**Kick-off memo: four-axis CNC panel cutting gantry, 8000 x 3000**

Builders of truck, trailer and caravan bodies cut outlines, doors and windows in sandwich panels largely by hand. They need a CNC gantry that does this in one set-up. We expect to build 12 a year, to order. It is a mid-priced machine: cost matters, but a standstill costs the user more.

**Work**
- Panels up to 8000 x 3000 mm, 60 mm thick and 600 kg, loaded flat from the front.
- Milled contours, and long straight cuts at any heading, right through the panel.
- Spindle: 10 kW, 24,000 rpm, for the users' HSK-F63 tools of up to 8 kg. At least ten tools change without an operator.
- Speeds: 60 m/min in the plane, 30 m/min vertically, 180 deg/s about the vertical axis.
- Cutting force up to 1 kN. The tool should then give no more than 0.1 mm.

**Site**
- Floor space 17 x 9 m, with guards and the operator's place. The loading aisle in front is extra. A hall wall closes the far end.
- The floor is uneven by ±5 mm.
- People step onto the work surface to set up, so it may be no higher than 300 mm.
- No piece over 7 m long can be brought in.
- The hall supplies 400 V three-phase, air at 6 bar, and an extraction hose that fits a 90 mm pipe.
- Dust is fine and abrasive. Daily greasing by hand is not acceptable.

**Safety**
- Nobody may reach moving parts while the machine runs. Anyone caught inside must be able to stop it.
- If the supply fails at full speed, even at an end of travel, nothing may drop or break.

The control cabinet and the dust extractor are separate projects. Our work ends at a plug-in point on the floor. Processes and suppliers are open.

# The design

**Axes:** X runs along the table, Y along the bridge, Z is vertical and C turns the tool's heading.

### Decisions

**1. Move the bridge, not the panel.** A moving table needs twice its length: 2 x 8.2 = 16.4 m, before guards and an operator's place. That breaks the 17 m limit. So the panel lies still on a 3200 x 8200 mm table, and a bridge passes over it. X travels 8520 mm between its switches, which also reaches the tools parked behind the table. Y travels 3600 mm and Z 520 mm.

**2. Low beams on many feet.** The table top is at 255 mm, so the rails can also lie low, on floor beams 5600 mm apart inside. Each beam is a 200 x 250 x 12 mm tube on feet every 1080 mm. The moving bridge is estimated at 3.2 t. The head hangs ahead of the legs, so with it at one end the front guide block there carries about 13 kN. Midway between feet the beam sags FL³/48EI = 13,000 x 1080³ / (48 x 210,000 x 86 x 10⁶) = 0.019 mm. A one-piece beam would be 11.76 m long, so each is split into two halves with dowelled flanges. A rail and a rack cross the joint. Jack screws level the beam by ±7 mm, and push screws set it sideways.

**3. A welded box as the bridge.** The box is 500 x 650 mm and 6144 mm long, with a 12 mm front and 10 mm on its other long sides. Saddle and ram, about 570 kg, bend it by 5,600 x 5800³ / (48 x 210,000 x 1.48 x 10⁹) = 0.07 mm.

**4. Drive both legs.** With one driven side, the peak force of 13.6 kN acts 2.9 m from the bridge's middle. The blocks, 1.08 m apart, then share a sideways couple of 13.6 x 2.9 / 1.08 = 37 kN. So each leg has its own 12 N m servo, a 10:1 gearbox and a pinion giving 200 mm a turn.
- Rated force is 2 x 12 x 10 x 0.9 / 0.0318 = 6.8 kN, against 1 kN of cutting.
- At 1 m/s the motors turn at 3000 rpm.
- With rotor inertia X counts as 3.8 t, so peak torque stops it in 140 mm, plus 15 mm of delay.
- Y uses the same drive once, for 3.4 kN.

**5. Stop without power.** Spring brakes alone stop X in 1,900 J / 6,786 N = 280 mm, but only 160 mm lies beyond the switch. A longer overrun would lengthen beams, rails and covers. Instead, a hydraulic absorber of 2000 J and 75 mm stroke meets each leg at each end. The heavier side brings 2,100 kg x 1² / 2 = 1,050 J with no braking at all. Y has 620 J absorbers for 435 J. On Z, a 12 N m brake holds 7.5 kN through the screw, against roughly 2 kN of ram, and polyurethane buffers close the travel. The dust hood would sink if the air failed, so a pilot-operated check valve on its cylinder shuts in the air that carries it. Without current, the hood's air valve lifts.

**6. A slim ram on a ball screw.** The ram is a 300 x 100 x 8 mm tube on two size 30 rails. A 32 x 10 screw with an 8 N m servo gives 8 x 2π x 0.9 / 0.010 = 4.5 kN, and 30 m/min at 3000 rpm. The flat tube keeps the spindle near its guides, at a price in stiffness (see the check).

**7. Turn the saw, not the spindle.** Cutters suit contours, and a saw suits long straight cuts. Turning the whole spindle would twist its cables and limit the angle. Here a toothed ring round the spindle's nose turns only the angle head, through a pin. The 250 mm blade reaches 125 - 40 = 85 mm below the gear housing, enough for 60 mm panels. The drive gives 1.3 x 20 x 3 x 0.9 = 70 N m.

**8. Hold the panel clear of the table.** Clamps would stand in the cutter's way. Vacuum pods 100 mm high let the saw pass right through. Each holds 0.2 x 0.2 m x 70 kPa = 2.8 kN; twelve hold 34 kN. They stand on a table of sixteen phenolic tiles with a 50 mm grid of sealing grooves. Loss of vacuum stops feed and spindle.

**9. Keep dust off the guides.** Bellows cover the X and Y rails and racks. Z relies on its block wipers and the shroud. One pump oils all twelve blocks and three felt pinions that wet the racks. The ball nut has no oil line yet and needs one. A hood with a strip curtain comes down round the tool and leads to a 90 mm pipe.

**10. Close the cell.** Sheet fences along both sides, from 12 to 2200 mm high, run to the hall wall. Two sliding doors with a guard lock close a front opening of 3200 mm. A pull cord along each side stops the machine from inside. The middle of the table is 5.6 / 2 = 2.8 m from the beams and further from these cords. So the bridge carries a cord under its front and rear edges too, 800 mm above the table, and the head a stop button. The vacuum pumps stand outside the fence.

**11. Carry the lines in three runs.** One chain follows the right beam, one lies on the bridge, and a flexible loop leads to the head. The cables of both chains meet in a terminal box on the bridge. In both chains, hoses lie between power and signal cables. The left leg's lines pass through a pipe in the bridge.

### Making twelve a year

- **Structure:** sawn tube and cut plate, welded. Castings would need patterns for a dozen sets. Parts that carry guides are stress-relieved first, and their seats are milled afterwards in one setting.
- **Covers, fences, doors:** 1.5 and 2 mm steel sheet, laser cut and folded.
- **Shroud:** ABS formed over one mould, with 3° draft and rounded edges.
- **Housings, hubs, drive plates:** turned and milled C45.
- **Tiles:** routed, 1600 x 1025 mm. **Tool forks:** milled acetal, which springs open. **Belt guard:** printed PETG.
- **Bought:** guides, racks, servos, gearboxes, screw, bearings, spindle, angle head, absorbers, chains, bellows, valves and pumps.

### Assembly and service

1. Anchor the floor plates; join, level and align the beams; fit rails, racks and absorbers.
2. Set the table frames and screw on the tiles; set up the tool rack.
3. Fit the drives in the legs, set the legs on their blocks, then dowel and bolt on the bridge.
4. Build screw and ram onto the saddle, and hang it on the Y blocks.
5. Set the pinion mesh; lay the lines; fit bellows and covers.
6. Put up guards and console; skim the table; cut test panels.

A leg's servo and gearbox come out through a hatch, pinion included.

### Check against the brief

| Target | Verdict |
|---|---|
| 8000 x 3000 mm panel, loaded from the front | Met: 8520 x 3600 mm of reach, and an opening of 3200 mm. The console stands beside the loading way; in front of the opening, its pedestal would let only 2.87 m through |
| 600 kg | Met when spread over the table: the cross tubes sag 0.14 mm. On twelve pods to be tested |
| 60 mm thick, cut through | Met: 85 mm of saw. Twelve pods carry panels up to about 2 x 3.6 m, and the 32 supplied carry the largest |
| Speeds, spindle, 8 kg tools | Speeds and spindle met: X, Y and Z reach theirs at 3000 rpm, and C turns 3000 x 6 / (20 x 3) = 300 deg/s. 8 kg tools **not shown**: they bend a fork's two acetal arms by 78 x 60³ / (3 x 2,800 x 1,470) = 1.4 mm, before creep, so the forks must be stiffened |
| Ten tools | Met in number: eleven forks and a nest |
| 0.1 mm at 1 kN | **Missed.** With the ram fully down it alone bends 1,000 x 890² x 1550 / (3 x 210,000 x 10.6 x 10⁶) = 0.18 mm at the spindle's nose; about 0.30 mm in all is estimated at the table |
| 17 x 9 m | Met: about 15.3 x 8.0 m, or 16 m long with the operator standing at the console |
| Surface under 300 mm | Met: 255 mm |
| Pieces under 7 m | Met: 6.14 m |
| Floor ±5 mm | Met for beams (±7 mm) and table; tool rack, guards and door tracks are levelled with shims, which come with the machine. Only the two front posts are welded to plates cast into the floor, which the buyer must be asked for |
| 400 V, 6 bar, 90 mm hose | Met: drives, air valves and dust pipe match them |
| Supply failure | Energy met on X and Y; absorber ratings, the Z buffers and the hood's check valve to be tested. X's absorbers must be ordered for 2.1 t, not 2 t, and with the saw Z's speed must be limited near the table (see the trade-offs) |
| Dust, oiling, guarding, stop from inside | The ball nut still lacks its oil line. The rest is to be tested, and so is whether the bridge's cords and the head's stop button are reached in time |
| Cost, standstill | Not costed, nor are repair times known; prices, spares and service intervals must be worked out before release |

**Trade-offs**
- Cutters are expected to take about 300 N, which keeps the give near 0.09 mm. A stiffer ram would add moving mass. Yet 1 kN demands a deeper one, which may not suffice: beyond its bend at the nose lie 0.30 - 0.18 = 0.12 mm. So ram, guides, saddle and bridge must be worked out together, and drives, brakes, absorbers and beams rechecked.
- A full 1 kN on the saw, 76.5 mm off axis, asks 77 N m of C. That exceeds its 70 N m rating but not its 130 N m peak. Sawing can't keep up such a force: the spindle's peak of 10 N m gives 10 / 0.125 = 80 N at the blade's rim. So the 20:1 gearbox stays.
- The saw could reach the table, so the control limits Z by tool. The blade's rim is at 355 mm when Z is 0; with the saw, Z ends at -95 mm, which leaves 355 - 95 - 255 = 5 mm. From full speed the drive itself needs 25 mm, so if the supply fails there, the blade hits the table: the speed near that limit must be set so that the brake alone stops Z in time. The saw's own speed needs a cap too, since 24,000 rpm would give its rim 314 m/s.
- Twelve pods suit panels of about 2 x 3.6 m. Larger ones need more pods for through cuts. At the same spacing the full table takes 4 x 8 = 32, so 32 are supplied. Twelve are drawn in place; the other 20 come in a crate, with cords, hoses and four more distributors. Six distributors have 6 x 6 = 36 ports.
- Some tile screws may need their holes eased. Large sheet edges are dressed by hand before painting.

**Open points, not yet in the model below**
- Needed before release: a deeper ram and what carries it, stiffer tool forks, X absorbers for 2.1 t, and the ball nut's oil line.

design.py (build123d, millimetres) builds the pieces and their assembly, and ends with product, the parts list, where each made piece names the folder of its shop programs. Part 1 of 7:

FILE: design.py
"""Four-axis CNC gantry that cuts panels of 8000 x 3000.

x runs along the bridge (machine axis Y), y along the table (machine axis X), z is up.
The table's front edge is y = 0.
"""

import math
from collections import defaultdict
from types import SimpleNamespace as Sizes

from build123d import *


FLIP = Rot(180, 0, 0)
RIGHT, LEFT, BACK, FRONT, UP, DOWN = (1, 0, 0), (-1, 0, 0), (0, 1, 0), (0, -1, 0), (0, 0, 1), (0, 0, -1)
STANDING, HANGING = (Align.CENTER, Align.CENTER, Align.MIN), (Align.CENTER, Align.CENTER, Align.MAX)
SIDES = (1, -1)


def row(count, pitch, middle=0):
    return [middle + (i - (count - 1) / 2) * pitch for i in range(count)]


def grid(xs, ys):
    return [(x, y) for x in xs for y in ys]


def corners(dx, dy, x=0, y=0):
    return grid(row(2, dx, x), row(2, dy, y))


def rectangle(w, l):
    return [(w / 2, l / 2), (-w / 2, l / 2), (-w / 2, -l / 2), (w / 2, -l / 2)]


def circle(pcd, count, start=0, x=0, y=0):
    turns = [math.radians(start + 360 * i / count) for i in range(count)]
    return [(x + pcd / 2 * math.cos(a), y + pcd / 2 * math.sin(a)) for a in turns]


# ---- Standard parts ----
PITCH = {3: 0.5, 4: 0.7, 5: 0.8, 6: 1, 8: 1.25, 10: 1.5, 12: 1.75, 16: 2, 20: 2.5, 24: 3}
CORE = {3: 2.5, 4: 3.3, 5: 4.2, 6: 5, 8: 6.8, 10: 8.5, 12: 10.2, 16: 14, 20: 17.5, 24: 21}
CLEAR = {3: 3.4, 4: 4.5, 5: 5.5, 6: 6.6, 8: 9, 10: 11, 12: 13.5, 16: 17.5, 20: 22, 24: 26}
CAP_HEAD = {3: (5.5, 2.5), 4: (7, 3), 5: (8.5, 4), 6: (10, 5), 8: (13, 6), 10: (16, 8), 12: (18, 10), 16: (24, 14), 20: (30, 17)}
BUTTON_HEAD = {5: (9.5, 2.75, 3), 6: (10.5, 3.3, 4)}
HEXAGON = {5: (8, 3.5, 4.7), 8: (13, 5.3, 6.8), 16: (24, 10, 14.8), 20: (30, 12.5, 18), 24: (36, 15, 21.5)}  # flats, head, nut
THIN_NUT = {10: (16, 5), 12: (18, 6)}  # flats, height
WASHERS = {"Washer M6": (6.4, 12, 1.6), "Washer M8": (8.4, 16, 1.6), "Washer M24": (25, 44, 4),
           "Thick washer": (10.5, 25, 4), "Shaft washer": (5.5, 18, 2), "Toothed washer": (5.3, 10, 1)}
# Pipe threads to ISO 228, with their weld sockets and hose tails
G14 = Sizes(d=13.16, pitch=1.337, stud=8, flats=19)
G34 = Sizes(d=26.44, pitch=1.814, stud=14, flats=32, socket=32, length=17, hose=25, bore=19)
G114 = Sizes(d=41.91, pitch=2.309, stud=18, flats=48, socket=48, length=22, hose=40, bore=32)
EARTH_LUG = Sizes(ring=16, t=1.5, barrel=9, reach=30, rise=5)  # DIN 46234, 16 mm2
BUTTON_HOLE = 22.5  # IEC 60947-5-1 panel hole
FACING, RAM_FOOT_STOCK = 3, 1  # stock on a plate's seat
GROMMET_HOLE, GROMMET_BORE = 50, 45
PILOT_PLAY = 0.04  # a bored seat is this much wider than the bought spigot in it
CLINCH_HOLE, STUD_HOLE = 6.4, 5  # for self-clinching M5 nuts and studs
SUNK_HEAD = 2.24  # ISO 10642, in diameters

# Profile rail guides to DIN 645
GUIDE_45 = Sizes(w=45, h=38, pitch=105, bolt=12, sink=17, block_w=86, block_h=70, block_l=139, block_bolt=10, holes=60, depth=17, skirt=9.5)
GUIDE_35 = Sizes(w=34, h=29, pitch=80, bolt=8, sink=12, block_w=70, block_h=55, block_l=112, block_bolt=8, holes=50, depth=12, skirt=7.5)
GUIDE_30 = Sizes(w=28, h=26, pitch=80, bolt=8, sink=12, block_w=60, block_h=45, block_l=98, block_bolt=8, holes=40, depth=10, skirt=6)

# Helical racks and pinions, 200 mm a turn
HELIX, PRESSURE, BACKLASH, RACK_BOLT, RACK_SINK = 19.53, 20, 0.3, 8, 9
FEED_A_TURN = 200
PINION_R = FEED_A_TURN / math.tau
X_RACK = Sizes(module=3, teeth=20, side=29, length=1470, holes=6, bolt_in=11, face=30)
Y_RACK = Sizes(module=2, teeth=30, side=24, length=1340, holes=5, bolt_in=9.5, face=24)

FELT_OFFSET, FELT_AXLE, FELT_STUD = 130, 12, 20  # the oiling pinion runs this far along the rack from each drive

# Servos and planetary gearboxes
BRAKE_L = 50
SERVO = Sizes(side=130, pilot=110, pcd=145, bolt=8, flange=14, shaft=24, reach=50, length=210, brake=BRAKE_L, tail=70, cap=40)
Z_SERVO = Sizes(**{**vars(SERVO), "length": 170})
C_SERVO = Sizes(side=60, pilot=50, pcd=70, bolt=4, flange=8, shaft=14, reach=30, length=100, brake=0, tail=12, cap=25)
GEARBOX = Sizes(motor=SERVO, d=115, length=150, adapter=40, pilot=80, pcd=100, bolt=10, collar=40, seat=38, shaft=32, reach=67.5, key=10, end_bolt=8, ratio=10)
C_GEARBOX = Sizes(motor=C_SERVO, d=60, length=90, adapter=25, pilot=40, pcd=52, bolt=5, collar=17, seat=12, shaft=14, reach=36, key=5, end_bolt=5, ratio=20)
PINION_HUB, PINION_WASHER = 30, (44, 6)
DRIVE_PLATE = Sizes(flange=196, flats=160, t=20, cup=136, pocket=118)
DRIVE_WALL, DRIVE_WINDOW, PUSH_GAP = 24, 142, 6  # the wall is a leg's sole or the saddle
DRIVE_BOLTS, DRIVE_BOLT_HOLE = corners(76, 150), 14  # 2 mm each way to set the mesh
BUFFER_L = 35
SLIT, PINCH_SEAT = 1.5, 6  # clamping collars: the slit, and the seat of the M5 screw before it

# ---- Floor beams ----
BEAM_X, BEAM_Y0, BEAM_BOTTOM = 2900, -800, 170
BEAM_W, BEAM_H, BEAM_WALL = 200, 250, 12
BEAM_TOP = BEAM_BOTTOM + BEAM_H
# Beams, bridge, legs, saddle and ram are welded, straightened and stress-relieved; only then are their seats milled, in one setting.
X_PAD_L = 2940  # two pads lie end to end under one seat
HALF_BEAM, FLANGE_T, FLANGE_W = 2 * X_PAD_L, 17, 290
BEAM_Y1 = BEAM_Y0 + 2 * HALF_BEAM
SPLICE_X, SPLICE_EARTH = 123, 42
SPLICE_BOLTS, SPLICE_DOWELS = corners(2 * SPLICE_X, 170), grid(row(2, 2 * SPLICE_X), [0])
# A rail and a rack each bridge the splice, and none of their joints lies on a joint of the pads
X_WAY_Y0, X_RAIL_L, X_RAILS, X_RACKS = BEAM_Y0 + X_RACK.length / 2, 33 * GUIDE_45.pitch, 3, 7
X_PAD_W, X_PAD_MID, PAD_STOCK, PAD_T = 110, -15, 28, 22  # across the beam, outward is plus
X_RAIL_AT, X_RACK_AT = -42, 10
X_SEAT = BEAM_TOP + PAD_T
X_PINION_AT = X_RACK_AT + X_RACK.side - X_RACK.module + PINION_R
FOOT_YS = [-490 + 1080 * i for i in range(11)]
FOOT_SPAN, FOOT_D, FOOT_H, FOOT_CONE, FOOT_THREAD = 380, 100, 100, 20, 50
FLOOR_PLATE, FOOT_BAR, CRADLE_T = (610, 170, 12), (480, 120, 25), 10
FOOT_SLOT, PUSH_POST, PUSH_POST_AT = 16, (20, 50, 170), (260, -50)  # at every second station two screws shift the beam across, 8 mm each way
X_COVER_W, X_COVER_TOP, X_PLEAT, X_PLEATS = 290, 640, 40, 140
X_GUIDE, X_GUIDE_L = Sizes(shelf=50, lip=20, leg=40), (HALF_BEAM - FLANGE_T) / 3  # the bellows slide on these
X_STOP, X_STOP_AT = (30, 200, 165), 58  # fillet welds of throat 6 along its outer flank and both ends
# A hydraulic absorber on each X stop meets the end of the leg's sole; a pair stops the unbraked bridge from full speed
ABSORBER = Sizes(d=45, tail=10, body=135, reach=235, stroke=75, bore=24, piston=12, guide=30, rod=14, head=35, head_h=12, flange=80, flange_t=12,
                 bolt=8, bolts=corners(56, 56))
ABSORBER_WAY = 50
# Its plate overhangs the rack's seat, so it is screwed on once that is milled
ABSORBER_PLATE, ABSORBER_PLATE_BOLTS, ABSORBER_GROOVE, ABSORBER_PLAY, ABSORBER_LEAD_IN = (120, 80, 20), grid(row(2, 96), [0]), 4, 0.4, 0.5
FLAG, X_FLAG_Z, SWITCH_GAP = (180, 20, 55), 360, 2  # a flag covers its switch all the way to the buffer

HEAD_X, HEAD_Y = -850, 1400
X_WORK = (-HEAD_Y, 8520 - HEAD_Y)  # between the limit switches
Y_WORK = (-1800 - HEAD_X, 1800 - HEAD_X)
Z_WORK = (-270, 250)  # at the lowest, a cutter 130 long still skims the table
# From switch to buffer on Z, and to the end of the absorbers' stroke on X and Y.
# With its rotors and 15 ms of delay, X (3.8 t, 13.6 kN) stops from full speed in 155 mm, Y in 78 and Z in 25
X_OVERRUN, Y_OVERRUN, Z_OVERRUN = 160, 80, 30
X_RANGE, Y_RANGE, Z_RANGE = ((low - more, high + more) for (low, high), more in ((X_WORK, X_OVERRUN), (Y_WORK, Y_OVERRUN), (Z_WORK, Z_OVERRUN)))
HOOD_STROKE = 130
CUT_Z, LONG_CUT_Y, LONG_CUT_XS, CROSS_CUT_X, CROSS_CUT_YS = -4, 380, (-300, 1800), 1825, (560, 1030)  # axis values for two sides of an opening
KERF_W, KERF_RUN_OUT = 4, 100

# ---- Legs ----
LEG_Y, LEG_L, LEG_W, LEG_WALL = 2220, 1240, 320, 12
LEG_OUT = LEG_W / 2 + LEG_WALL
SOLE_T, SLAB_T = DRIVE_WALL, 27  # sole; cap and bridge foot
SOLE_Z = X_SEAT + GUIDE_45.block_h
X_BLOCK_YS, X_DRIVE_Y, X_SWITCH_Y = row(2, 1080), -100, -300  # from the leg's middle
X_SWITCH_WAY, GLAND, OIL_WAY = 65, 16, 7
LEG_SKIRT, LEG_OUTER_SKIRT = 425, 335
SHEET = 2
HATCH, HATCH_Z = (300, 450), 825  # servo and gearbox come out through it
HATCH_SCREWS = corners(HATCH[0] + 30, HATCH[1] - 60)
BLOCK_COVER, BLOCK_COVER_AT, BLOCK_WINDOW = (200, 120), (505, 490), (130, 40)  # over the rear block, on the leg's inner side
BLOCK_COVER_SCREWS = corners(BLOCK_COVER[0] - 24, BLOCK_COVER[1] - 24)
LEG_COVER_ZS = (690, 1000)
KNEE = 140

# ---- Bridge ----
BRIDGE_FRONT, BRIDGE_D, BRIDGE_BOTTOM, BRIDGE_H = 1825, 500, 1130, 650
BRIDGE_TOP, BRIDGE_Y, BRIDGE_BACK = BRIDGE_BOTTOM + BRIDGE_H, BRIDGE_FRONT + BRIDGE_D / 2, BRIDGE_FRONT + BRIDGE_D
BRIDGE_END = BEAM_X + LEG_OUT
BAY = 2 * BRIDGE_END / 3  # skins are butt-welded from lengths that fit the laser
FACE_T, SKIN_T, RIB_T = 12, 10, 8
DECK_W = BRIDGE_D - FACE_T - SKIN_T
DECK_Y = BRIDGE_FRONT + FACE_T + DECK_W / 2
RIB_XS, RIB_WINDOW = row(3, 680), (220, 340)
# The left leg's lines are drawn through a pipe, from a hatch at each end of the bridge's back
DRAW_PIPE_L, DRAW_PIPE_WALL = 5480, 2.5
DRAW_PIPE_D = GROMMET_HOLE + 2 * DRAW_PIPE_WALL
DRAW_PIPE_Z = BRIDGE_BOTTOM + (BRIDGE_H - RIB_WINDOW[1]) / 2
BRIDGE_HATCH, BRIDGE_HATCH_X, BRIDGE_HATCH_Z, OIL_INLET_Z = (240, 300), 2890, 1475, 1210
BRIDGE_HATCH_SCREWS = corners(BRIDGE_HATCH[0] + 30, BRIDGE_HATCH[1] + 30)
CAP_Z, CAP_L, CABLE_WAY = BRIDGE_BOTTOM - 2 * SLAB_T, 650, 110
CAP_BOLTS, CAP_DOWELS = grid(row(4, 80), row(2, 574)), [(-240, -287), (-240, 287)]
Y_RAIL_ZS, Y_RAIL_L, Y_RAIL_MID, Y_PAD = (1230, 1680), 2400, -115, (60, 30, 27)  # pad: width, stock, seat
Y_PAD_L = 2 * Y_RAIL_L / 3  # two rails on three pads
Y_RACK_MID, Y_RACK_PAD, Y_PINION_Z = -330, (40, 25, 19), 1350
Y_RACK_BACK = Y_PINION_Z + PINION_R + Y_RACK.side - Y_RACK.module
Y_STOP, Y_STOP_Z, Y_STOP_OUT, Y_STOP_BORE_L, Y_FLAG_Z = (75, 60, 60), 1515, 45, 15, 1610  # the stop is welded all round, with a throat of 5
# A hydraulic absorber on each Y stop, inside the bellows, meets the saddle's cheek and stops the unbraked saddle from full speed
Y_ABSORBER = Sizes(d=33, tail=10, body=100, reach=180, stroke=50, bore=18, piston=10, guide=25, rod=10, head=25, head_h=10, flange=56, flange_t=10,
                   bolt=6, bolts=corners(42, 42))
Y_COVER_ENDS, Y_PLEAT, Y_PLEATS = (-2720, 2430), 55, 44
Y_COVER = [(1690, 1100), (1690, 1755), (1800, 1865), (1890, 1865)]  # crest of the pleats: y, z
Y_HANGER, Y_HOOK, Y_LEDGE, Y_LEDGE_Z = (8, 30), 80, (80, 6), 1132  # the bellows hook over a bar on top and lean on one below
WALL_T, END_COVER_ZS = 10, (1200, 1660)
TROUGH, TROUGH_T, TROUGH_Y, X_TROUGH_X, X_TROUGH_Y0 = (2455, 226, 70), 3, 2150, 3320, 400
CHAIN_W, CHAIN_H, CHAIN_END_L, CHAIN_SCREWS, CHAIN_IN = 210, 50, 210, grid([0], row(2, 100)), 120
CHAIN_ARM, CHAIN_ARM_Z, CHAIN_ROLLER_YS = (358, 300, 8), 420, (7000, 8400)
BOX_X0, BOX_Y0, BOX_D, BOX_H = 2190, 1910, 790, 330
BOX_W = BRIDGE_END - BOX_X0
BOX_X, BOX_Y = BOX_X0 + BOX_W / 2, BOX_Y0 + BOX_D / 2
BOX_SCREWS = corners(780, 320, 0, -175)  # inside the box, from its middle
BOX_INLET, BOX_EARTH, LID_SCREW_XS, LID_SCREW_DOWN = (300, 280), (380, 150), row(2, 600), 15
ENTRY_WINDOW, ENTRY_STUDS = (180, 32), grid(row(2, 224), [0])
TERMINALS, TERMINALS_AT, TERMINAL_WAYS = (600, 50, 55), (-30, 45), 8  # ways for each of the six power cables
PLUG_BAR, PLUG_BAR_AT, PLUG_XS, PLUG_YS, PLUG_H = (320, 70, 30), (-120, -320), row(6, 50), row(2, 34), 25
WAY_SLOTS = circle(70, 10, 18)  # where lines pass a cable way
BOX_GASKET_W, BOX_GASKET_T, LID_GAP = 15, 4, 3
BOARD, BOARD_AT, BOARD_LIFT = (120, 80, 1.6), (-230, 250), 10
BOARD_HOLES = corners(110, 70)
BOARD_PLUGS = {**dict(zip(("y switch", "z switch", "X left switch", "X right switch"), grid(row(4, 22), [-31]))),
               "24 V": (-38, 31), "signals": (-10, 31), "valve": (18, 31), "pump": (38, 31), "cords": (0, 0)}
# The oil pump and the air valve stand in the open behind the bridge, where the oil level is seen from the aisle
PUMP_SHELF, PUMP_SHELF_X, PUMP_SHELF_Z, PUMP_X, VALVE_X = (420, 130, 8), 2460, 1160, 2570, 2350
PUMP_Y, PUMP_SHELF_TOP = BRIDGE_BACK + PUMP_SHELF[1] / 2, PUMP_SHELF_Z + PUMP_SHELF[2]

# ---- Saddle: x from the spindle's axis ----
SADDLE_BACK, SADDLE_T = BRIDGE_FRONT - Y_PAD[2] - GUIDE_35.block_h, DRIVE_WALL
SADDLE_FRONT = SADDLE_BACK - SADDLE_T
SADDLE_XS, SADDLE_Z0, SADDLE_H, CHEEK_T = (-530, 305), 1105, 1000, 12
SADDLE_TOP, SADDLE_MID = SADDLE_Z0 + SADDLE_H, SADDLE_Z0 + SADDLE_H / 2
Y_BLOCK_XS, Y_DRIVE_X = (-460, 230), -395
DRIVE_COVER, DRIVE_COVER_Z = (210, 370, 480), 1295
COVER_LUG, COVER_LUG_XS, PUSH_LUG = (160, 20, 20), row(2, 120), (40, 20, 20)
Z_RAIL_X, Z_BLOCK_ZS, RISER, RISER_T = 105, row(2, 660), (70, 60), 56
RISER_ENDS = (14, 42)
SHELF_T, SHELF_CHAIN_X = 8, -400
Y_SWITCH = (-200, Y_FLAG_Z)
DIVIDER_AT, DIVIDER_L, DIVIDER_SCREWS = (-230, 1960), 80, grid([0], row(2, 100))
Z_OIL_WAYS, FELT_OIL_WAY = grid(row(2, 330), [SADDLE_MID + z + 80 for z in Z_BLOCK_ZS]), (Y_DRIVE_X + FELT_OFFSET, 1520)
LOOP_XS, LOOP_Y, LOOP_TOP, LOOP_BEND_Z, LOOP_D = (275, 630), 1475, 1660, 1417, 64
LOOP_SCREWS = grid([0], row(2, 84))

# Ball screw 32 x 10 with its bearings
SCREW_Y, SCREW_D, SCREW_LEAD, JOURNAL = SADDLE_FRONT - 50, 32, 10, 25
HOUSING_W, HOUSING_D, HOUSING_BOLT_XS = 140, 90, row(2, 112)
NUT_Z, NUT_BLOCK_H, NUT_D, NUT_BUFFER_X = 1540, 50, 50, 56
# Two buffers under the nut's block catch the falling ram; as they give, the nut dips into the low housing
LOW_BUFFERS, NUT_WAY_D, NUT_WAY_L = grid(row(2, 100), [0]), 54, 15
TOP_HOUSING_H, TOP_BOLT_ZS, LOW_HOUSING_H = 50, (12, 38), 40
TOP_HOUSING_Z = NUT_Z + NUT_BLOCK_H + BUFFER_L + Z_RANGE[1]
LOW_HOUSING_Z = NUT_Z - BUFFER_L + Z_RANGE[0] - LOW_HOUSING_H
THRUST_BEARING, THRUST_SHOULDER, FLOAT_BEARING, FLOAT_SHOULDER = (25, 62, 30), 54, (25, 52, 15), 46
THRUST_Z = TOP_HOUSING_Z + TOP_HOUSING_H - THRUST_BEARING[2]
BEARING_CAP, BEARING_CAP_BOLTS = (46, 86, 8), circle(74, 4, 45)
Z_SWITCH_ZS = (NUT_Z + Z_WORK[0], NUT_Z + NUT_BLOCK_H + Z_WORK[1])
LOCK_THREAD = 18
NUT_BOLTS = [p for p in circle(65, 8) if abs(p[1]) < 30]  # DIN 69051 form B: six holes, at 0 and 45 degrees
NUT_PAD_BOLTS = corners(90, 24)
MOTOR_PLATE_T, COUPLING_Z, COUPLING_L = 20, 2036, 68

# ---- Ram and head: x and y from the spindle's axis ----
RAM_W, RAM_D, RAM_WALL, RAM_Y, RAM_Z0, RAM_Z1 = 300, 100, 8, 150, 804, 2300
RAM_FOOT, RAM_FOOT_BOLTS = (310, 110, 19), corners(220, 50)
Z_PAD, Z_RAIL_L, Z_RAIL_MID = (40, 20, 18), 1440, 1575  # width, stock, seat
SPINDLE_PAD, SPINDLE_PAD_Z, SPINDLE_BOLTS = (400, 220), 1030, grid(row(3, 160), row(2, 172))
SPINDLE_W, SPINDLE_FOOT, NOSE_D, NOSE_Z, SPINDLE_Z0, SPINDLE_Z1 = 142, (200, 18), 90, 655, 800, 1250
HSK = Sizes(flange=63, big=38, small=35.5, bore=26, length=25, neck=26, groove=55, root=3.75, groove_at=18, flank=30)  # HSK-F63, DIN 69893-6
SAW_Z, SAW_X, SAW_D, SAW_T, SAW_TEETH, SAW_BORE, SAW_FLANGE = 480, 75, 250, 3, 40, 30, (70, 12, 5)
SAW_PILOT, SAW_PIN_D, SAW_PIN_L, SAW_PINS = 4, 7, 10, circle(42, 2)  # spigot in the flange; the blade has pin holes 2/7/42
ANGLE_BLOCK, ANGLE_BLOCK_R = (100, 80, 80), 8  # the angle head's gear housing
PIPE_D, PIPE_WALL, PIPE_Y, PIPE_Z0, PIPE_Z1, PIPE_CLAMP_ZS = 90, 2, 45, 1660, 2400, (1950, 2250)
TAB, TAB_ZS, TAB_Y, TAB_HOLE_X = (60, 100, 10), (900, 1450), 170, 185
SHROUD_W, SHROUD_Z0, SHROUD_H, SHROUD_RIM, SHROUD_DEPTH, SHROUD_LIP = 470, 770, 950, -20, 210, 18
SHROUD_WALL, SHROUD_DRAFT, SHROUD_EDGE, SHROUD_CROWN = 3, 3, 25, 200
SHROUD_SCREW_ZS, SHROUD_LID_SCREWS, SHROUD_LID_DOWN = row(4, 280), (25, 165), 10
FIELD_W, FIELD_ZS, FIELD_H, FIELD_SLOPE = 350, ((455, 665), (105, 415)), 4, 20
VENT_Z, VENT_D, VENT_HOLES = 560, 9, [(0, 0), *[spot for pcd in (36, 72, 108, 144) for spot in circle(pcd, 8)]]
HANDLE_SPAN, SHROUD_HANDLE_Z, SHROUD_GRIP = 120, 370, (-115, 65)
SHROUD_STOP = (125, VENT_Z)  # a stop button on the upper field, beside the vent

# C axis
C_PLATE_T, C_PLATE_W, C_PLATE_YS = 20, 400, (-222, 200)
C_PLATE_Z = RAM_Z0 - RAM_FOOT[2] - C_PLATE_T
C_BEARING, C_BEARING_Z = (120, 150, 16), 730
HUB = Sizes(bore=NOSE_D + PILOT_PLAY, pilot=110, pilot_h=5, flange=160, flange_h=12, shoulder=128)
HUB_BOLTS, KEEPER_BOLTS, KEEPER_BORE, KEEPER_T, HUB_GAP, RING_GAP = circle(144, 6), circle(107, 6, 30), 94, 8, 0.2, 1.5
BELT_PITCH, BELT_W, BELT_BACK, RING_TEETH, PULLEY_TEETH, C_CENTRES = 8, 20, 2.2, 72, 24, 156  # belt HTD 720-8M-20
GROOVE_W, GROOVE_DEPTH, PITCH_LINE, PULLEY_FLANGE = 5.2, 3.4, 0.69, 2
RING_R, PULLEY_R = (n * BELT_PITCH / math.tau - PITCH_LINE for n in (RING_TEETH, PULLEY_TEETH))
RING_H, RING_LIP, RING_SHOULDER, RING_BOLTS = 21, 130, 142, circle(163, 6)
DRIVER_D, DRIVER_T, PIN_R, PIN_D = 196, 20, 80, 16
PIN_SLOT, SLOT_LEAD_IN, PIN_TIP = 3, 2, (11, 6)  # radial play and mouth of the pin's slot; the pin's point, across and long
GUARD_GAP, GUARD_WALL, GUARD_Z, GUARD_EAR = 9.5, 2.5, 714, (16, 8)  # the belt's guard
GUARD_SCREWS = grid([0], [112]) + grid(row(2, 210), [-40])
C_MOTOR_PLATE, C_MOTOR_BOLTS, C_WINDOW = (150, 70, 10), corners(124, 44), 70

# Dust hood
HOOD_W, HOOD_L, HOOD_Y, HOOD_TOP, HOOD_T, HOOD_RIM, CURTAIN_BOTTOM = 430, 420, -20, 742, 3, 30, 530
GAITER, GAITER_Y, GAITER_PLEAT, GAITER_PLEATS = (394, 380, 38), -30, 14, 7  # closes the hood's top, up to the C plate
CURTAIN_SCREWS, CURTAIN_SCREW_DOWN = row(2, 280), 18
ROD_XS, ROD_D, ROD_L, BUSH_D, BUSH_BOLTS = row(2, 340), 16, 260, 26, circle(38, 4, 45)
CYLINDER_AT, CYLINDER_NOSE, DUCT_AT = (140, -125), 22, (-135, -125)
CHECK_VALVE, CHECK_PORTS = (53, 16, 18), (45, 33)  # on the cylinder's lower port: reach, width and top; its hose and its pilot line enter from above
DUCT_L, DUCT_FLANGE, DUCT_BOLTS, DUCT_HOLE, SPIGOT_D, SPIGOT_L = 410, (124, 5), circle(108, 3, 90), 84, 80, 200
DUCT_TOP = C_PLATE_Z + C_PLATE_T + DUCT_FLANGE[1] + DUCT_L

# ---- Table ----
TABLE_W, TABLE_L, TABLE_TOP = 3200, 8200, 255
TILE_W, TILE_L, TILE_T = TABLE_W / 2, TABLE_L / 8, 30  # sixteen tiles that fit the router
GRID, GRID_GROOVE, GRID_DEPTH, GRID_LINES = 50, 6, 6, (32, 21)
TILE_BOLT_XS, TILE_BOLT_YS, TILE_SINK = row(2, 800), row(2, 550), 12
FRAME_W, FRAME_INSET, TUBE_W, TUBE_H, TUBE_WALL = 3100, 15, 80, 120, 6
FRAME_L = TABLE_L / 2 - FRAME_INSET
FRAME_Z = TABLE_TOP - TILE_T - TUBE_H
EYE_PLATE_T, SKIRT_W, SKIRT_SEAM, SKIRT_H = 20, 3170, 430, 100
LUG, LUG_YS, LUG_EARTH, TABLE_FOOT_X = (190, 80, 20), row(4, 1260), (5, 25), 1615
PIN_YS, PIN_SCREWS, PIN_CYLINDER = row(3, 1360), grid([0], row(2, 70)), (-125, 0, 62)
END_PIN_X, END_PIN_HOLE = -500, 22  # a seventh pin rises through the first tile and stops the panel's front edge
VACUUM_SWITCH_Y = 200  # on each manifold
MANIFOLD, MANIFOLD_L, MANIFOLD_CAP_T, VALVE_YS, PUMP_PORT = (80, 6), 3700, 6, row(4, TILE_L), 25
PUMP_SPOTS = [(4200, 7000), (4200, 8400)]
TILE_YS = row(8, TILE_L, TABLE_L / 2)
PANEL, PANEL_X, PANEL_Y, POD_W, POD_H = (2000, 3600, 40), 245, 2400, 240, 100
POD_XS, POD_YS = row(3, 800, 225), [y + 6 * GRID for y in TILE_YS[:4]]  # on crossings of the grid
CORD_LOOP, CORD_H, FEED_PORTS = 4 * GRID, 8, grid([TILE_W / 2], TILE_YS[1:4:2])  # the pods squeeze the cord by a quarter

# ---- Tool rack ----
RACK_L, RACK_Z0, RACK_H, RACK_BACK, RACK_D, RACK_T = 1670, 360, 354, 8930, 100, 4
TOOL_Y, TOOL_XS, LEDGE_D, LEDGE_T = 8500, row(12, 135), 490, 10
RACK_LEG, RACK_PLATE, RACK_LEG_XS = (80, 700, 4), (180, 8), row(2, 1270)
# The forks stand on posts: at a tool change the hood's curtain comes down between and behind them, and stays 100 above the ledge
FORK_T, FORK_RIB, FORK_GAP, FORK_POST, FORK_POST_Y, FORK_SCREW_XS = 8, 4, 55.5, (70, 25), 85, row(2, 50)
NEST, NEST_DEPTH, NEST_PLAY, NEST_LEAD_IN, NEST_SCREWS, NEST_SINK = (116, 100, 25), 12, 0.2, 3, corners(64, 44), 7  # for the angle head
TOOL_Z = RACK_Z0 + NEST[2] - NEST_DEPTH + ANGLE_BLOCK[2] / 2 + NOSE_Z - SAW_Z  # gauge plane of every parked tool
FORK_TOP = TOOL_Z - HSK.groove_at + FORK_RIB / 2

# ---- Guards ----
DOOR_Y, DOOR_D, DOOR_Z0, DOOR_H, DOOR_LEAD, DOOR_TAIL, OPENING = -1240, 45, 20, 1780, 1000, 600, 3200
DOOR_MID = DOOR_Z0 + DOOR_H / 2
TRACK_Y, TRACK_L, TRACK_H, TRACK_W = DOOR_Y + 23, 3300, 16, 40
TRACK_SCREWS, RUNNER_IN, RUNNER_UP, RUNNER_SCREW_XS = row(4, 900), 60, 35, row(2, 40)
TRACK_SLOT = 12  # overall length of the slots in the track's flange
DOOR_BOLT_ZS = row(3, 700)
DOOR_RAIL, DOOR_RAIL_ZS, DOOR_LIP = (30, 50, 3), (150, 1705), 14  # two tubes are welded across the lips of both panels of a door
DOOR_SEAL, DOOR_SEAL_Z = (40, 1560, 3), 810
WINDOW, WINDOW_R, WINDOW_Z, GASKET_T, GLASS_T = (590, 826), 70, 1177, 3, 6
WINDOW_LAP = 35  # gasket, pane and frame are clamped on flush studs
WINDOW_STUDS = grid(row(2, WINDOW[0] + 40), row(3, 300)) + grid(row(2, 300), row(2, WINDOW[1] + 40))
DOOR_HANDLE, DOOR_LEVER, DOOR_STOP_BUTTON = (50, 1227), (60, 1250), (70, 1644)  # from the leading edge, and height
LOCK_Z, LOCK_SLOT, LOCK_SCREWS, TONGUE_SCREWS = 1650, (40, 14), grid((-60, -160), [0]), grid(row(2, 64), [0])
POST, POST_X, POST_Y, POST_H, POST_PLATE = (120, 6), 1780, -1417, 3200, (140, 8)
POST_CLIP_ZS, CONDUIT_D, CONDUIT_WALL, CONDUIT_OUT, CONDUIT_ENDS = (1445, 1700, 2300, 2950), 20, 1.5, 25, (1515, 1310)
SWITCH_BOX_Z, SWITCH_BOX_H, SWITCH_BOX_SCREWS, AIR_COUPLING_Z = 1390, 190, [(35, 110), (-35, -110)], 1290
BAR, BAR_WALL, HEADER_L, CORNER, CORNER_X = 40, 5, 3470, 60, 3500
HEADER_Z = DOOR_Z0 + DOOR_H + DOOR_Z0
MULLION_XS, MULLION_L = (-3450, -1670, -245, 245, 1670, 3450), POST_H - HEADER_Z - 2 * BAR
STRIP_SCREWS, STRIP_T, SCREEN_T, SCREEN_LAP, SCREEN_GAP = row(4, 380), 3, 10, 9, 3
SILL, SILL_SCREWS = (1700, 55), row(4, 440)  # laps the screens' lower edge over the opening
FENCE_PITCH, FENCE_LIP, FENCE_T = 900, 20, 1.5
SIDE_FENCE = Sizes(z0=12, top=2200, screws=row(2, 1800))  # floor gap and height to ISO 13857, for the chain and the bridge's end
FRONT_FENCE = Sizes(z0=100, top=1800, screws=row(2, 1400))
FENCE_POST, FENCE_PLATE, FENCE_SCREW_IN = (60, 40), (80, 130, 10), 15
CORD_Z, CORD_OUT, CORD_SCREWS = 1300, 16, row(2, 100)  # a pull cord along each side stops the machine from inside the cell
BRIDGE_CORD_XS, BRIDGE_CORD_Y, CORD_LUG = row(7, 840), 170, (20, 20, 60)  # so does one under each long edge of the bridge; the lugs hang it below the bellows
FENCE_X, FENCE_Y0, FENCE_BAYS, FRONT_FENCE_X0, FRONT_FENCE_Y = 3520, -990, 14, 1640, -1085  # the side fences run to the hall's wall, which closes the rear
JUNCTION_Y, REAR_WALL = 5520, FENCE_Y0 + FENCE_BAYS * FENCE_PITCH
FEED_BAY, FEED_Z = 7, 75  # the lines from outside pass the right fence in grommets
FEED_YS = {"posts": JUNCTION_Y - 80, "console": JUNCTION_Y, "pumps": JUNCTION_Y + 80, "front hose": JUNCTION_Y + 260, "rear hose": JUNCTION_Y + 330}
FLOOR_CONDUIT, FLOOR_CONDUIT_D = [(1900, -2400), (1900, -1590)], GROMMET_BORE

# ---- Console: y from the screen's face ----
CONSOLE_AT, CONSOLE_TURN, CONSOLE_W, CONSOLE_T, CONSOLE_CHEEK = (2000, -3335), 33, 490, 3, 12  # beside the loading way, with the opening in view
CONSOLE_Z0, CONSOLE_KNEE, CONSOLE_TOP, CONSOLE_BACK = 895, 1120, 1520, 130
CONSOLE_BROW, CONSOLE_PROUD = 28, 12
DESK = [(0, CONSOLE_KNEE), (-45, 1110), (-55, 1060), (-265, 970), (-265, 907)]  # y, z
SCREEN_Z, DISPLAY = 1345, (304, 228)  # the lit area of 15 inches
PC_BODY, PC_STUDS = (332, 260, 60), corners(356, 200)  # it hangs behind the face on flush studs
LEGEND = (28, 46, 1.5)
BUTTON_XS, BUTTON_Z, STOP_AT, KNOB_SPOTS, KEY_AT = row(10, 30), 1195, (-195, 1188), [(205, 1355), (205, 1275)], (135, 1155)
KEYBOARD, KEY_PITCH, KEYBOARD_SCREWS = (470, 170, 10), 19, corners(450, 150)
PEDESTAL, PEDESTAL_Y, PEDESTAL_BASE, PEDESTAL_BOLTS, CONSOLE_FLOOR_T = (180, 100, 4), 0, (560, 480, 12), corners(220, 110), 12
PEDESTAL_INLET, PEDESTAL_INLET_UP = GROMMET_HOLE, 45


# ---- Features that many pieces share ----
def at(x=0, y=0, z=0, up=UP, along=None):
    """A place whose z axis points along up, and whose x axis points along along."""
    return Plane((x, y, z), x_dir=along or (BACK if abs(up[0]) > 0.9 else RIGHT), z_dir=up).location


def holes(d, spots, face, depth=None):
    """Holes sunk into a face (a height, or a place); without a depth they go right through."""
    face = face if isinstance(face, Location) else Pos(0, 0, face)
    with Locations(*[face * Pos(*spot) for spot in spots]):
        if depth:
            Cylinder(d / 2, depth, align=HANGING, mode=Mode.SUBTRACT)
        else:
            Hole(d / 2)


def blind_taps(d, spots, face, depth):
    holes(d, spots, face, depth)
    holes(CORE[d], spots, face, depth + 3 * PITCH[d])


def counterbores(d, spots, face, depth):
    holes(CLEAR[d], spots, face)
    holes(CAP_HEAD[d][0] + 2, spots, face, depth)


def countersinks(d, spots, face):
    """For ISO 10642 heads."""
    holes(CLEAR[d], spots, face)
    with Locations(*[face * Pos(*spot) for spot in spots]):
        Cone(CLEAR[d] / 2, SUNK_HEAD * d / 2, (SUNK_HEAD * d - CLEAR[d]) / 2, align=HANGING, mode=Mode.SUBTRACT)


def barrel(d, z0, z1, spot=(0, 0), mode=Mode.ADD):
    with Locations((*spot, z0)):
        Cylinder(d / 2, z1 - z0, align=STANDING, mode=mode)


def brick(xs, ys, zs, mode=Mode.ADD):
    with Locations((min(xs), min(ys), min(zs))):
        Box(*(abs(b - a) for a, b in (xs, ys, zs)), align=Align.MIN, mode=mode)


def span(width, middle=0):
    return middle - width / 2, middle + width / 2


def outline(points):
    """A face through points; a third number rounds that corner."""
    with BuildSketch() as sketch:
        with BuildLine():
            Polyline(*[p[:2] for p in points], close=True)
        make_face()
        for x, y, r in (p for p in points if len(p) > 2):
            fillet(sketch.vertices().sort_by_distance((x, y, 0))[0], r)
    face = sketch.sketch.face()
    return face if face.normal_at().Z > 0 else -face


def shifted(points, by):
    """A polyline moved to its left."""
    points = [Vector(*p) for p in points]
    normals = [Vector(0, 0, 1).cross((b - a).normalized()) for a, b in zip(points, points[1:])]
    pairs = zip(normals[:1] + normals, normals + normals[-1:])
    return [tuple(p + (m + n) * (by / (1 + m.dot(n))))[:2] for p, (m, n) in zip(points, pairs)]


def folded(points, t, r=None):
    """The section of a folded sheet: one face runs through points, and the metal lies to its left."""
    r = r or t
    turns_left = [(b[0] - a[0]) * (c[1] - b[1]) > (b[1] - a[1]) * (c[0] - b[0]) for a, b, c in zip(points, points[1:], points[2:])]
    faces = []
    for side, inner in ((points, False), (shifted(points, t), True)):
        bends = [(*p, r if left == inner else r + t) for p, left in zip(side[1:], turns_left)]
        faces.append([side[0], *bends, side[-1]])
    return outline(faces[0] + faces[1][::-1])


def channel(width, height, t, lip=0):
    """With a lip, both edges are folded inward."""
    half = [(width / 2, 0), (width / 2, height)] + [(width / 2 - lip, height)] * (lip > 0)
    return folded([(-x, y) for x, y in half[::-1]] + half, t)


def tray(width, length, depth, t, open_corner=0, lip=0):
    """A sheet with four flanges folded up and relieved corners."""
    relief = 2 * t + 1
    extrude(Plane.XZ * channel(width, depth, t, lip), length / 2 - relief, both=True)
    extrude(Plane.YZ * channel(length, depth, t), width / 2 - relief - open_corner, both=True)


def hollow_section(w, h, wall, length, plane=Plane.XY):
    """A sawn box section that stands on a plane."""
    with BuildSketch(plane) as section:
        RectangleRounded(w, h, 2 * wall)
        RectangleRounded(w - 2 * wall, h - 2 * wall, wall, mode=Mode.SUBTRACT)
    extrude(section.sketch, length)


def pipe(d, wall, length):
    barrel(d, 0, length)
    barrel(d - 2 * wall, 0, length, mode=Mode.SUBTRACT)


def plate(w, l, t, r=2, spot=(0, 0), mode=Mode.ADD):
    """A plate with rounded corners on z = 0, or a window through one."""
    with BuildSketch() as shape:
        with Locations(spot):
            RectangleRounded(w, l, r)
    extrude(shape.sketch, t, mode=mode)


def window(w, l, t, r, spot=(0, 0)):
    plate(w, l, t, r, spot, Mode.SUBTRACT)


def slots(length, width, spots, t, angle=0):
    with BuildSketch() as shapes:
        with Locations(*spots):
            SlotCenterToCenter(length, width, rotation=angle)
    extrude(shapes.sketch, t, mode=Mode.SUBTRACT)


def seat_bar(length, width, stock, seat, seats):
    """A flat bar along x whose seats (from, to across it) are milled down; what stays is the shoulder."""
    Box(length, width, stock, align=STANDING)
    for ys in seats:
        brick(span(length), ys, (seat, stock), Mode.SUBTRACT)


def turned(profile):
    """A ring or shaft about z from (diameter, z) corners."""
    revolve(Plane.XZ * outline([(d / 2, z) for d, z in profile]), Axis.Z)


def bush(hole, bore, length):
    """A rubber bush whose flange lies on z = 0; its shank is 0.6 larger than its hole."""
    turned([(bore, -length), (hole - 1, -length), (hole + 0.6, 2 - length), (hole + 0.6, 0), (hole + 6, 0), (hole + 6, 4), (bore + 3, 4), (bore, 2)])


def pleats(crest, depth, stations):
    """A bellows along z: the cloth runs to and fro between its crest line and a line depth further in."""
    def fold(inset, z):
        points = shifted(crest, inset) + shifted(crest, inset + 1)[::-1]
        return Face(Wire.make_polygon([(*p, z) for p in points]))

    loft([fold(depth * (i % 2), z) for i, z in enumerate(stations)], ruled=True)


def evenly(start, end, steps):
    return [start + (end - start) * i / steps for i in range(steps + 1)]


# ---- Fasteners ----
def key_socket(flats, top, depth):
    with BuildSketch(Plane.XY.offset(top)) as socket:
        RegularPolygon(flats / 2, 6, major_radius=False)
    extrude(socket.sketch, -depth, mode=Mode.SUBTRACT)


def hexagon(flats, height, z=0):
    with BuildSketch(Plane.XY.offset(z)) as shape:
        RegularPolygon(flats / 2, 6, major_radius=False)
    extrude(shape.sketch, height)


def make_screw(d, length):
    head, key = CAP_HEAD[d]
    with BuildPart() as part:
        barrel(head, 0, d)
        barrel(d, -length, 0)
        key_socket(key, d, d / 2)
    return part.part


def make_button_screw(d, length):
    head, height, key = BUTTON_HEAD[d]
    with BuildPart() as part:
        turned([(0, -length), (d, -length), (d, 0), (head, 0), (head, 0.3 * height), (1.3 * key, height), (0, height)])
        key_socket(key, height, height / 2)
    return part.part


def make_sunk_screw(d, length):
    with BuildPart() as part:
        turned([(0, -length), (d, -length), (d, -0.62 * d), (SUNK_HEAD * d, 0), (0, 0)])
        key_socket(0.6 * d, 0, 0.4 * d)
    return part.part


def make_bolt(d, length):
    with BuildPart() as part:
        hexagon(*HEXAGON[d][:2])
        barrel(d, -length, 0)
    return part.part


def make_nut(d):
    with BuildPart() as part:
        hexagon(HEXAGON[d][0], HEXAGON[d][2])
        Hole(d / 2)
    return part.part


def make_thin_nut(d):
    with BuildPart() as part:
        hexagon(*THIN_NUT[d])
        Hole(d / 2)
    return part.part


def make_washer(bore, outside, t):
    with BuildPart() as part:
        pipe(outside, (outside - bore) / 2, t)
    return part.part


def make_earth_lug():
    """Its crimp barrel points along +x."""
    lug = EARTH_LUG
    with BuildPart() as part:
        barrel(lug.ring, 0, lug.t)
        brick((0, lug.ring), span(lug.barrel), (0, lug.t))
        with Locations(at(lug.reach, 0, lug.rise, RIGHT)):
            Cylinder(lug.barrel / 2, lug.reach - 12, align=HANGING)
        holes(8.4, [(0, 0)], lug.t, lug.t)
    return part.part


def make_clinch_nut(d):
    with BuildPart() as part:
        turned([(d, -0.9), (CLINCH_HOLE, -0.9), (CLINCH_HOLE, 0), (8.7, 0), (8.7, 2), (d, 2)])
    return part.part


def make_stud(d, length):
    with BuildPart() as part:
        barrel(d, 0, length)
        chamfer(part.edges().sort_by(Axis.Z)[-1], 0.6)
    return part.part


def make_dowel(d, length):
    with BuildPart() as part:
        barrel(d, 0, length)
        chamfer(part.edges().filter_by(GeomType.CIRCLE), d / 10)
    return part.part

def make_bearing_ring(bearing, outer, balls=True):
    """One ring of a rolling bearing; the outer one is drawn with its seals."""
    bore, outside, width = bearing
    split, deep = bore + 0.32 * (outside - bore), 0.1 * (outside - bore)
    race = [(split, 0.3 * width), (split - deep, 0.4 * width), (split - deep, 0.6 * width), (split, 0.7 * width)] if balls else []
    with BuildPart() as part:
        if outer:
            turned([(outside, width), (outside, 0), (outside - 7, 0), (outside - 7, 0.3), (split + 0.1, 0.3), *[(d + 0.1, z) for d, z in race],
                    (split + 0.1, width - 0.3), (outside - 7, width - 0.3), (outside - 7, width)])
        else:
            turned([(bore, width), (bore, 0), (split, 0), *race, (split, width)])
    return part.part


# ---- Bought guides and drives ----
def rail_section(g, play=0):
    half = [(g.w / 2, 0), (g.w / 2, 0.3 * g.h), (0.37 * g.w, 0.45 * g.h), (0.37 * g.w, 0.62 * g.h), (g.w / 2, 0.77 * g.h), (g.w / 2, g.h + play)]
    half = [(y + play, z) for y, z in half]
    return Plane.YZ * outline(half + [(-y, z) for y, z in half[::-1]])


def rail_holes(g, length, across=0):
    return grid(row(round(length / g.pitch), g.pitch), [across])


def make_rail(g, length):
    with BuildPart() as part:
        extrude(rail_section(g), length / 2, both=True)
        counterbores(g.bolt, rail_holes(g, length), g.h, g.sink)
    return part.part


def make_block(g):
    with BuildPart() as part:
        brick(span(0.7 * g.block_l), span(g.block_w), (g.skirt, g.block_h))
        brick(span(g.block_l), span(g.block_w - 2), (g.skirt, g.block_h - 2))  # ball returns and wipers
        extrude(rail_section(g, 0.04), g.block_l, both=True, mode=Mode.SUBTRACT)
        holes(g.block_bolt, corners(g.holes, g.holes), g.block_h, g.depth)
    return part.part


def rack_holes(rack):
    return row(rack.holes, rack.length / rack.holes)


def flank_angle():
    return math.atan(math.tan(math.radians(PRESSURE)) / math.cos(math.radians(HELIX)))


def make_rack(rack):
    """Along x, with its back on y = 0 and its teeth toward +y; both ends lie in a gap."""
    pitch, m, slope = FEED_A_TURN / rack.teeth, rack.module, math.tan(flank_angle())
    half, root = pitch / 4 - BACKLASH / 2, rack.side - 2.25 * m
    teeth = [p for x in row(round(rack.length / pitch), pitch) for p in (
        (x - half - 1.25 * m * slope, root), (x - half + m * slope, rack.side), (x + half - m * slope, rack.side), (x + half + 1.25 * m * slope, root))]
    x0, x1 = span(rack.length - 0.2)
    lean = Vector(math.tan(math.radians(HELIX)), 0, 1) * rack.side
    with BuildPart() as part:
        extrude(outline([(x1, root), (x1, 0), (x0, 0), (x0, root), *teeth]), lean.length, dir=lean.normalized())
        counterbores(RACK_BOLT, grid(rack_holes(rack), [rack.bolt_in]), rack.side, RACK_SINK)
    return part.part


def keyed_bore(box, z0, z1):
    barrel(box.shaft, z0, z1, mode=Mode.SUBTRACT)
    brick((0, box.shaft / 2 + 0.35 * box.key), span(box.key), (z0, z1), Mode.SUBTRACT)


def pinion_teeth(rack):
    """They hang from z = 0; half way down, one of them points along +x."""
    alpha, m = flank_angle(), rack.module
    base = PINION_R * math.cos(alpha)
    involute = lambda r: math.tan(a := math.acos(min(base / r, 1))) - a
    half = lambda r: math.pi / 2 / rack.teeth - BACKLASH / 2 / PINION_R + involute(PINION_R) - involute(r)
    radii = [PINION_R + k * m for k in (-1.25, -0.6, 0, 0.5, 1)]
    twist = rack.face * math.tan(math.radians(HELIX)) / PINION_R
    tooth = [(r, -half(r)) for r in radii] + [(r, half(r)) for r in radii[::-1]]
    turns = [(r, a + math.tau * i / rack.teeth - twist / 2) for i in range(rack.teeth) for r, a in tooth]
    section = Pos(0, 0, -rack.face) * outline([(r * math.cos(a), r * math.sin(a)) for r, a in turns])
    return Solid.extrude_linear_with_rotation(section, (0, 0, -rack.face), (0, 0, rack.face), math.degrees(twist))


def make_pinion(rack):
    with BuildPart() as part:
        add(pinion_teeth(rack))
        barrel(48, -PINION_HUB, -1)
        keyed_bore(GEARBOX, -PINION_HUB, 0)
    return part.part


def make_felt_pinion(rack):
    with BuildPart() as part:
        add(pinion_teeth(rack))
        barrel(30, -PINION_HUB, -1)
        Hole(FELT_AXLE / 2 + 0.04)
    return part.part


def make_felt_axle():
    """Screwed into the wall at z = 0; oil runs down its bore into the felt."""
    top, end = 0.1 - GEARBOX.seat, -GEARBOX.seat - PINION_HUB - 0.1
    with BuildPart() as part:
        turned([(4, FELT_STUD), (10, FELT_STUD), (10, 0), (17, 0), (17, top), (FELT_AXLE, top), (FELT_AXLE, end), (20, end), (20, end - 4),
                (0, end - 4), (0, end + 15), (4, end + 15)])
        hexagon(17, 10, -10)
        holes(4, [(0, 0)], 0, 10)
    return part.part


def make_servo_case(s):
    """The flange face is z = 0, and the shaft points down."""
    with BuildPart() as part:
        plate(s.side, s.side, s.flange, s.side / 16)
        barrel(s.pilot, -3, 0)
        with BuildSketch(Plane.XY.offset(s.flange)):
            Rectangle(s.side - 2, s.side - 2)
            Rectangle(s.pcd - 2.2 * s.bolt, s.pcd - 2.2 * s.bolt, rotation=45, mode=Mode.INTERSECT)
        extrude(amount=s.length - s.flange)
        barrel(0.55 * s.side, 0.15 * s.length, 0.85 * s.length, mode=Mode.SUBTRACT)
        holes(s.shaft + 0.08, [(0, 0)], 0)
        holes(CLEAR[s.bolt], circle(s.pcd, 4, 45), s.flange, s.flange)
    return part.part


def make_servo_rotor(s):
    with BuildPart() as part:
        barrel(s.shaft, -s.reach, s.length + s.tail)
        barrel(0.55 * s.side - 1.5, 0.15 * s.length + 0.05, 0.85 * s.length - 0.05)
    return part.part


def socket_spots(s):
    """The keyed sockets for power and encoder on a servo's end cap."""
    return grid(row(2, 0.42 * s.side), [0])


def make_encoder(s):
    with BuildPart() as part:
        barrel(0.8 * s.side, 0, s.cap)
        chamfer(part.edges().sort_by(Axis.Z)[-1], s.cap / 10)
        barrel(s.shaft + 6, 0, 0.6 * s.cap, mode=Mode.SUBTRACT)
        for spot in socket_spots(s):
            barrel(0.2 * s.side, s.cap - 1, 1.6 * s.cap, spot)
    return part.part


def make_brake():
    with BuildPart() as part:
        turned([(Z_SERVO.shaft + 0.2, 0), (108, 0), (108, 8), (102, 8), (102, 16), (108, 16), (108, BRAKE_L), (Z_SERVO.shaft + 0.2, BRAKE_L)])
    return part.part


def collar_screw(g):
    """Where the screw of a gearbox's clamping collar bears."""
    return at(g.motor.shaft / 2 + 6, PINCH_SEAT, g.length - 13, BACK)


def pinch(screw):
    """Seat, clearance hole and thread of a screw across a slit."""
    holes(CAP_HEAD[5][0] + 1, [(0, 0)], screw * FLIP, 40)
    holes(CLEAR[5], [(0, 0)], screw, PINCH_SEAT)
    holes(5, [(0, 0)], screw, PINCH_SEAT + 12)


def make_gearbox_case(g):
    """The output face is z = 0, and the motor stands on top."""
    s = g.motor
    with BuildPart() as part:
        barrel(g.d, 0, g.length - g.adapter)
        barrel(g.pilot, -3, 0)
        with BuildSketch(Plane.XY.offset(g.length - g.adapter)):
            RectangleRounded(s.side, s.side, s.side / 16)
        extrude(amount=g.adapter)
        barrel(0.7 * g.d, 0.2 * g.length, 0.5 * g.length, mode=Mode.SUBTRACT)
        barrel(s.shaft + 26.08, 0.5 * g.length, g.length, mode=Mode.SUBTRACT)
        barrel(s.shaft + 30, g.length - 22, g.length, mode=Mode.SUBTRACT)
        holes(10, [(0, 0)], collar_screw(g) * FLIP, s.side)  # for the collar's screw and its key
        barrel(s.pilot + PILOT_PLAY, g.length - 3.5, g.length, mode=Mode.SUBTRACT)
        holes(g.collar + 0.08, [(0, 0)], 0.2 * g.length, g.length)
        holes(g.bolt, circle(g.pcd, 4, 45), at(up=DOWN), 2 * g.bolt)
        holes(s.bolt, circle(s.pcd, 4, 45), g.length, 2.5 * s.bolt)
    return part.part


def make_gearbox_output(g):
    """Planet carrier and keyed shaft."""
    with BuildPart() as part:
        barrel(0.7 * g.d - 2, 0.2 * g.length + 0.05, 0.45 * g.length)
        barrel(g.collar, -g.seat, 0.3 * g.length)
        barrel(g.shaft, -g.reach, -g.seat)
        brick((0, g.shaft / 2 + 0.3 * g.key), span(g.key), (2 - g.reach, -g.seat - 2))  # key DIN 6885
        barrel(g.d / 8 + 0.5, 0.25 * g.length, 0.45 * g.length, mode=Mode.SUBTRACT)
        holes(g.end_bolt, [(0, 0)], at(z=-g.reach, up=DOWN), 20)
    return part.part


def make_gearbox_input(g):
    """Sun wheel and the slit collar that clamps the motor's shaft."""
    s = g.motor
    with BuildPart() as part:
        barrel(g.d / 8, 0.25 * g.length + 0.05, 0.5 * g.length)
        barrel(s.shaft + 26, 0.5 * g.length + 0.05, g.length - 5)
        barrel(s.shaft, 0.45 * g.length + 0.05, g.length - 5)
        barrel(s.shaft, g.length - s.reach - 1, g.length, mode=Mode.SUBTRACT)
        brick((0, s.side), span(SLIT), (g.length - 22, g.length), Mode.SUBTRACT)
        pinch(collar_screw(g))
    return part.part


def make_buffer(d):
    """A polyurethane buffer on an M8 stud."""
    with BuildPart() as part:
        barrel(d, 0, BUFFER_L)
        fillet(part.edges().sort_by(Axis.Z)[-1], d / 8)
        barrel(8, -12, 0)
    return part.part


def make_limit_switch():
    """Its face is z = 0 and looks down."""
    with BuildPart() as part:
        barrel(12, 0, 60)
        barrel(9, 60, 70)
    return part.part


def make_gland():
    with BuildPart() as part:
        barrel(19, 0, 22)
        fillet(part.edges().sort_by(Axis.Z)[-1], 5)
        hexagon(20, 4)
        barrel(GLAND, -10, 0)
        holes(5.2, [(0, 0)], 0)
    return part.part


def make_grommet():
    with BuildPart() as part:
        bush(GROMMET_HOLE, GROMMET_BORE, 10)
    return part.part


def make_drive_plate():
    """Its flange is screwed on from the motor's side, and its cup carries the gearbox (z = 0) through the wall; the pinion comes out with it."""
    p, bore, top = DRIVE_PLATE, GEARBOX.pilot + PILOT_PLAY, DRIVE_WALL + DRIVE_PLATE.t
    with BuildPart() as part:
        turned([(bore, -p.t), (p.cup - 2, -p.t), (p.cup, 1 - p.t), (p.cup, DRIVE_WALL), (p.flange, DRIVE_WALL), (p.flange, top), (p.pocket, top),
                (p.pocket, 0), (bore + 1, 0), (bore, -0.5)])
        brick(span(p.flats), span(2 * p.flange), (-p.t, top), Mode.INTERSECT)
        holes(DRIVE_BOLT_HOLE, DRIVE_BOLTS, top)
        holes(CLEAR[GEARBOX.bolt], circle(GEARBOX.pcd, 4, 45), 0)
    return part.part


def make_pinion_washer():
    d, t = PINION_WASHER
    with BuildPart() as part:
        turned([(0, 0), (d, 0), (d, t - 0.5), (d - 1, t), (0, t)])
        countersinks(8, [(0, 0)], at(z=t))
    return part.part


# ---- Floor beams ----
def make_beam_tube():
    with BuildPart() as part:
        hollow_section(BEAM_W, BEAM_H, BEAM_WALL, HALF_BEAM - FLANGE_T)
    return part.part


def make_splice_flange():
    with BuildPart() as part:
        plate(FLANGE_W, BEAM_H, FLANGE_T, 5)
        holes(CLEAR[16], SPLICE_BOLTS, FLANGE_T)
        holes(60, [(0, 0)], FLANGE_T)  # vent
        holes(16, SPLICE_DOWELS, FLANGE_T)
        holes(8, grid([SPLICE_X], row(2, 2 * SPLICE_EARTH)), FLANGE_T)
    return part.part


def make_beam_end():
    """Closes the tube, and carries the far end of the rail's bellows."""
    height = X_COVER_TOP + 5 - BEAM_BOTTOM
    with BuildPart() as part:
        plate(X_COVER_W + 10, height, SKIN_T, 10, (0, height / 2))
    return part.part


X_PAD_SEATS = [(-X_PAD_W / 2, X_RAIL_AT - X_PAD_MID + GUIDE_45.w / 2), (X_RACK_AT - X_PAD_MID, X_PAD_W / 2)]


def make_x_rail_pad():
    with BuildPart() as part:
        seat_bar(X_PAD_L, X_PAD_W, PAD_STOCK, PAD_T, X_PAD_SEATS)
        holes(GUIDE_45.bolt, rail_holes(GUIDE_45, X_PAD_L, X_RAIL_AT - X_PAD_MID), PAD_T)
        along = [x + middle for middle in row(2, X_RACK.length) for x in rack_holes(X_RACK)]
        holes(RACK_BOLT, grid(along, [X_RACK_AT - X_PAD_MID + X_RACK.bolt_in]), PAD_T)
    return part.part


def make_foot_bar():
    with BuildPart() as part:
        Box(*FOOT_BAR, align=STANDING)
        slots(FOOT_SLOT, CLEAR[24], grid(row(2, FOOT_SPAN), [0]), FOOT_BAR[2])
    return part.part


def make_foot_cradle():
    """A gusset that reaches up both sides of the beam; y = 0 is the beam's underside."""
    x, neck, low = FOOT_BAR[0] / 2, BEAM_W / 2, -FOOT_BAR[2] - 15
    half = [(x, low), (x, 20), (neck + 20, 120), (neck, 120), (neck, 0, 2 * BEAM_WALL)]
    with BuildPart() as part:
        extrude(outline(half + [(-p[0], *p[1:]) for p in half[::-1]]), CRADLE_T)
    return part.part


def make_floor_plate():
    with BuildPart() as part:
        plate(*FLOOR_PLATE, 10)
        holes(CLEAR[20], grid(row(2, FLOOR_PLATE[0] - 66), [0]), FLOOR_PLATE[2])  # for two M20 anchors
    return part.part


PUSH_Z = BEAM_BOTTOM - FOOT_BAR[2] / 2


def make_push_post():
    with BuildPart() as part:
        Box(*PUSH_POST, align=STANDING)
        holes(16, [(0, 0)], at(z=PUSH_Z - FLOOR_PLATE[2], up=RIGHT))
    return part.part


def make_foot():
    with BuildPart() as part:
        turned([(0, 0), (FOOT_D, 0), (FOOT_D, FOOT_H - FOOT_CONE), (FOOT_D - 2 * FOOT_CONE, FOOT_H), (0, FOOT_H)])
        blind_taps(24, [(0, 0)], FOOT_H, FOOT_THREAD)
    return part.part


X_BUFFER_Z = SOLE_Z + SOLE_T / 2
X_STOP_FACE = at(0, -X_STOP[1] / 2, X_BUFFER_Z - BEAM_TOP, FRONT, UP)
ABSORBER_SEAT = ABSORBER_PLATE[2] - ABSORBER_GROOVE  # from the stop's face


def make_x_stop():
    with BuildPart() as part:
        Box(*X_STOP, align=STANDING)
        blind_taps(8, ABSORBER_PLATE_BOLTS, X_STOP_FACE, 16)
    return part.part


def make_absorber_plate():
    """The absorber's flange bears on z = 0, with its tail in the bore; the groove sits on the X stop."""
    length, _, t = ABSORBER_PLATE
    with BuildPart() as part:
        Box(*ABSORBER_PLATE, align=STANDING)
        brick(span(length), span(X_STOP[0] + ABSORBER_PLAY), (ABSORBER_SEAT, t), Mode.SUBTRACT)
        chamfer(part.edges().filter_by(Axis.X).group_by(Axis.Z)[-1].sort_by(Axis.Y)[1:3], ABSORBER_LEAD_IN)
        holes(ABSORBER.d + ABSORBER_PLAY, [(0, 0)], t)
        holes(ABSORBER.bolt, ABSORBER.bolts, t)
        holes(CLEAR[8], ABSORBER_PLATE_BOLTS, t)
    return part.part


def make_absorber_case(a):
    """The threaded body is locked in its flange (z = 0); on X it is set so that both legs meet their absorbers together."""
    piston_top = a.body - a.guide
    with BuildPart() as part:
        barrel(a.d, -a.tail, a.body)
        chamfer(part.edges().filter_by(GeomType.CIRCLE), 1)
        plate(a.flange, a.flange, a.flange_t)
        holes(CLEAR[a.bolt], a.bolts, a.flange_t)
        barrel(a.bore, piston_top - a.piston - a.stroke, piston_top, mode=Mode.SUBTRACT)
        barrel(a.rod + 0.08, piston_top, a.body, mode=Mode.SUBTRACT)
    return part.part


def make_absorber_plunger(a):
    piston_top = a.body - a.guide
    with BuildPart() as part:
        barrel(a.bore - 0.08, piston_top - a.piston, piston_top)
        barrel(a.rod, piston_top, a.reach - a.head_h)
        barrel(a.head, a.reach - a.head_h, a.reach)
        chamfer(part.edges().sort_by(Axis.Z)[-1], 1)
    return part.part


def make_switch_flag():
    with BuildPart() as part:
        Box(*FLAG, align=STANDING)
    return part.part
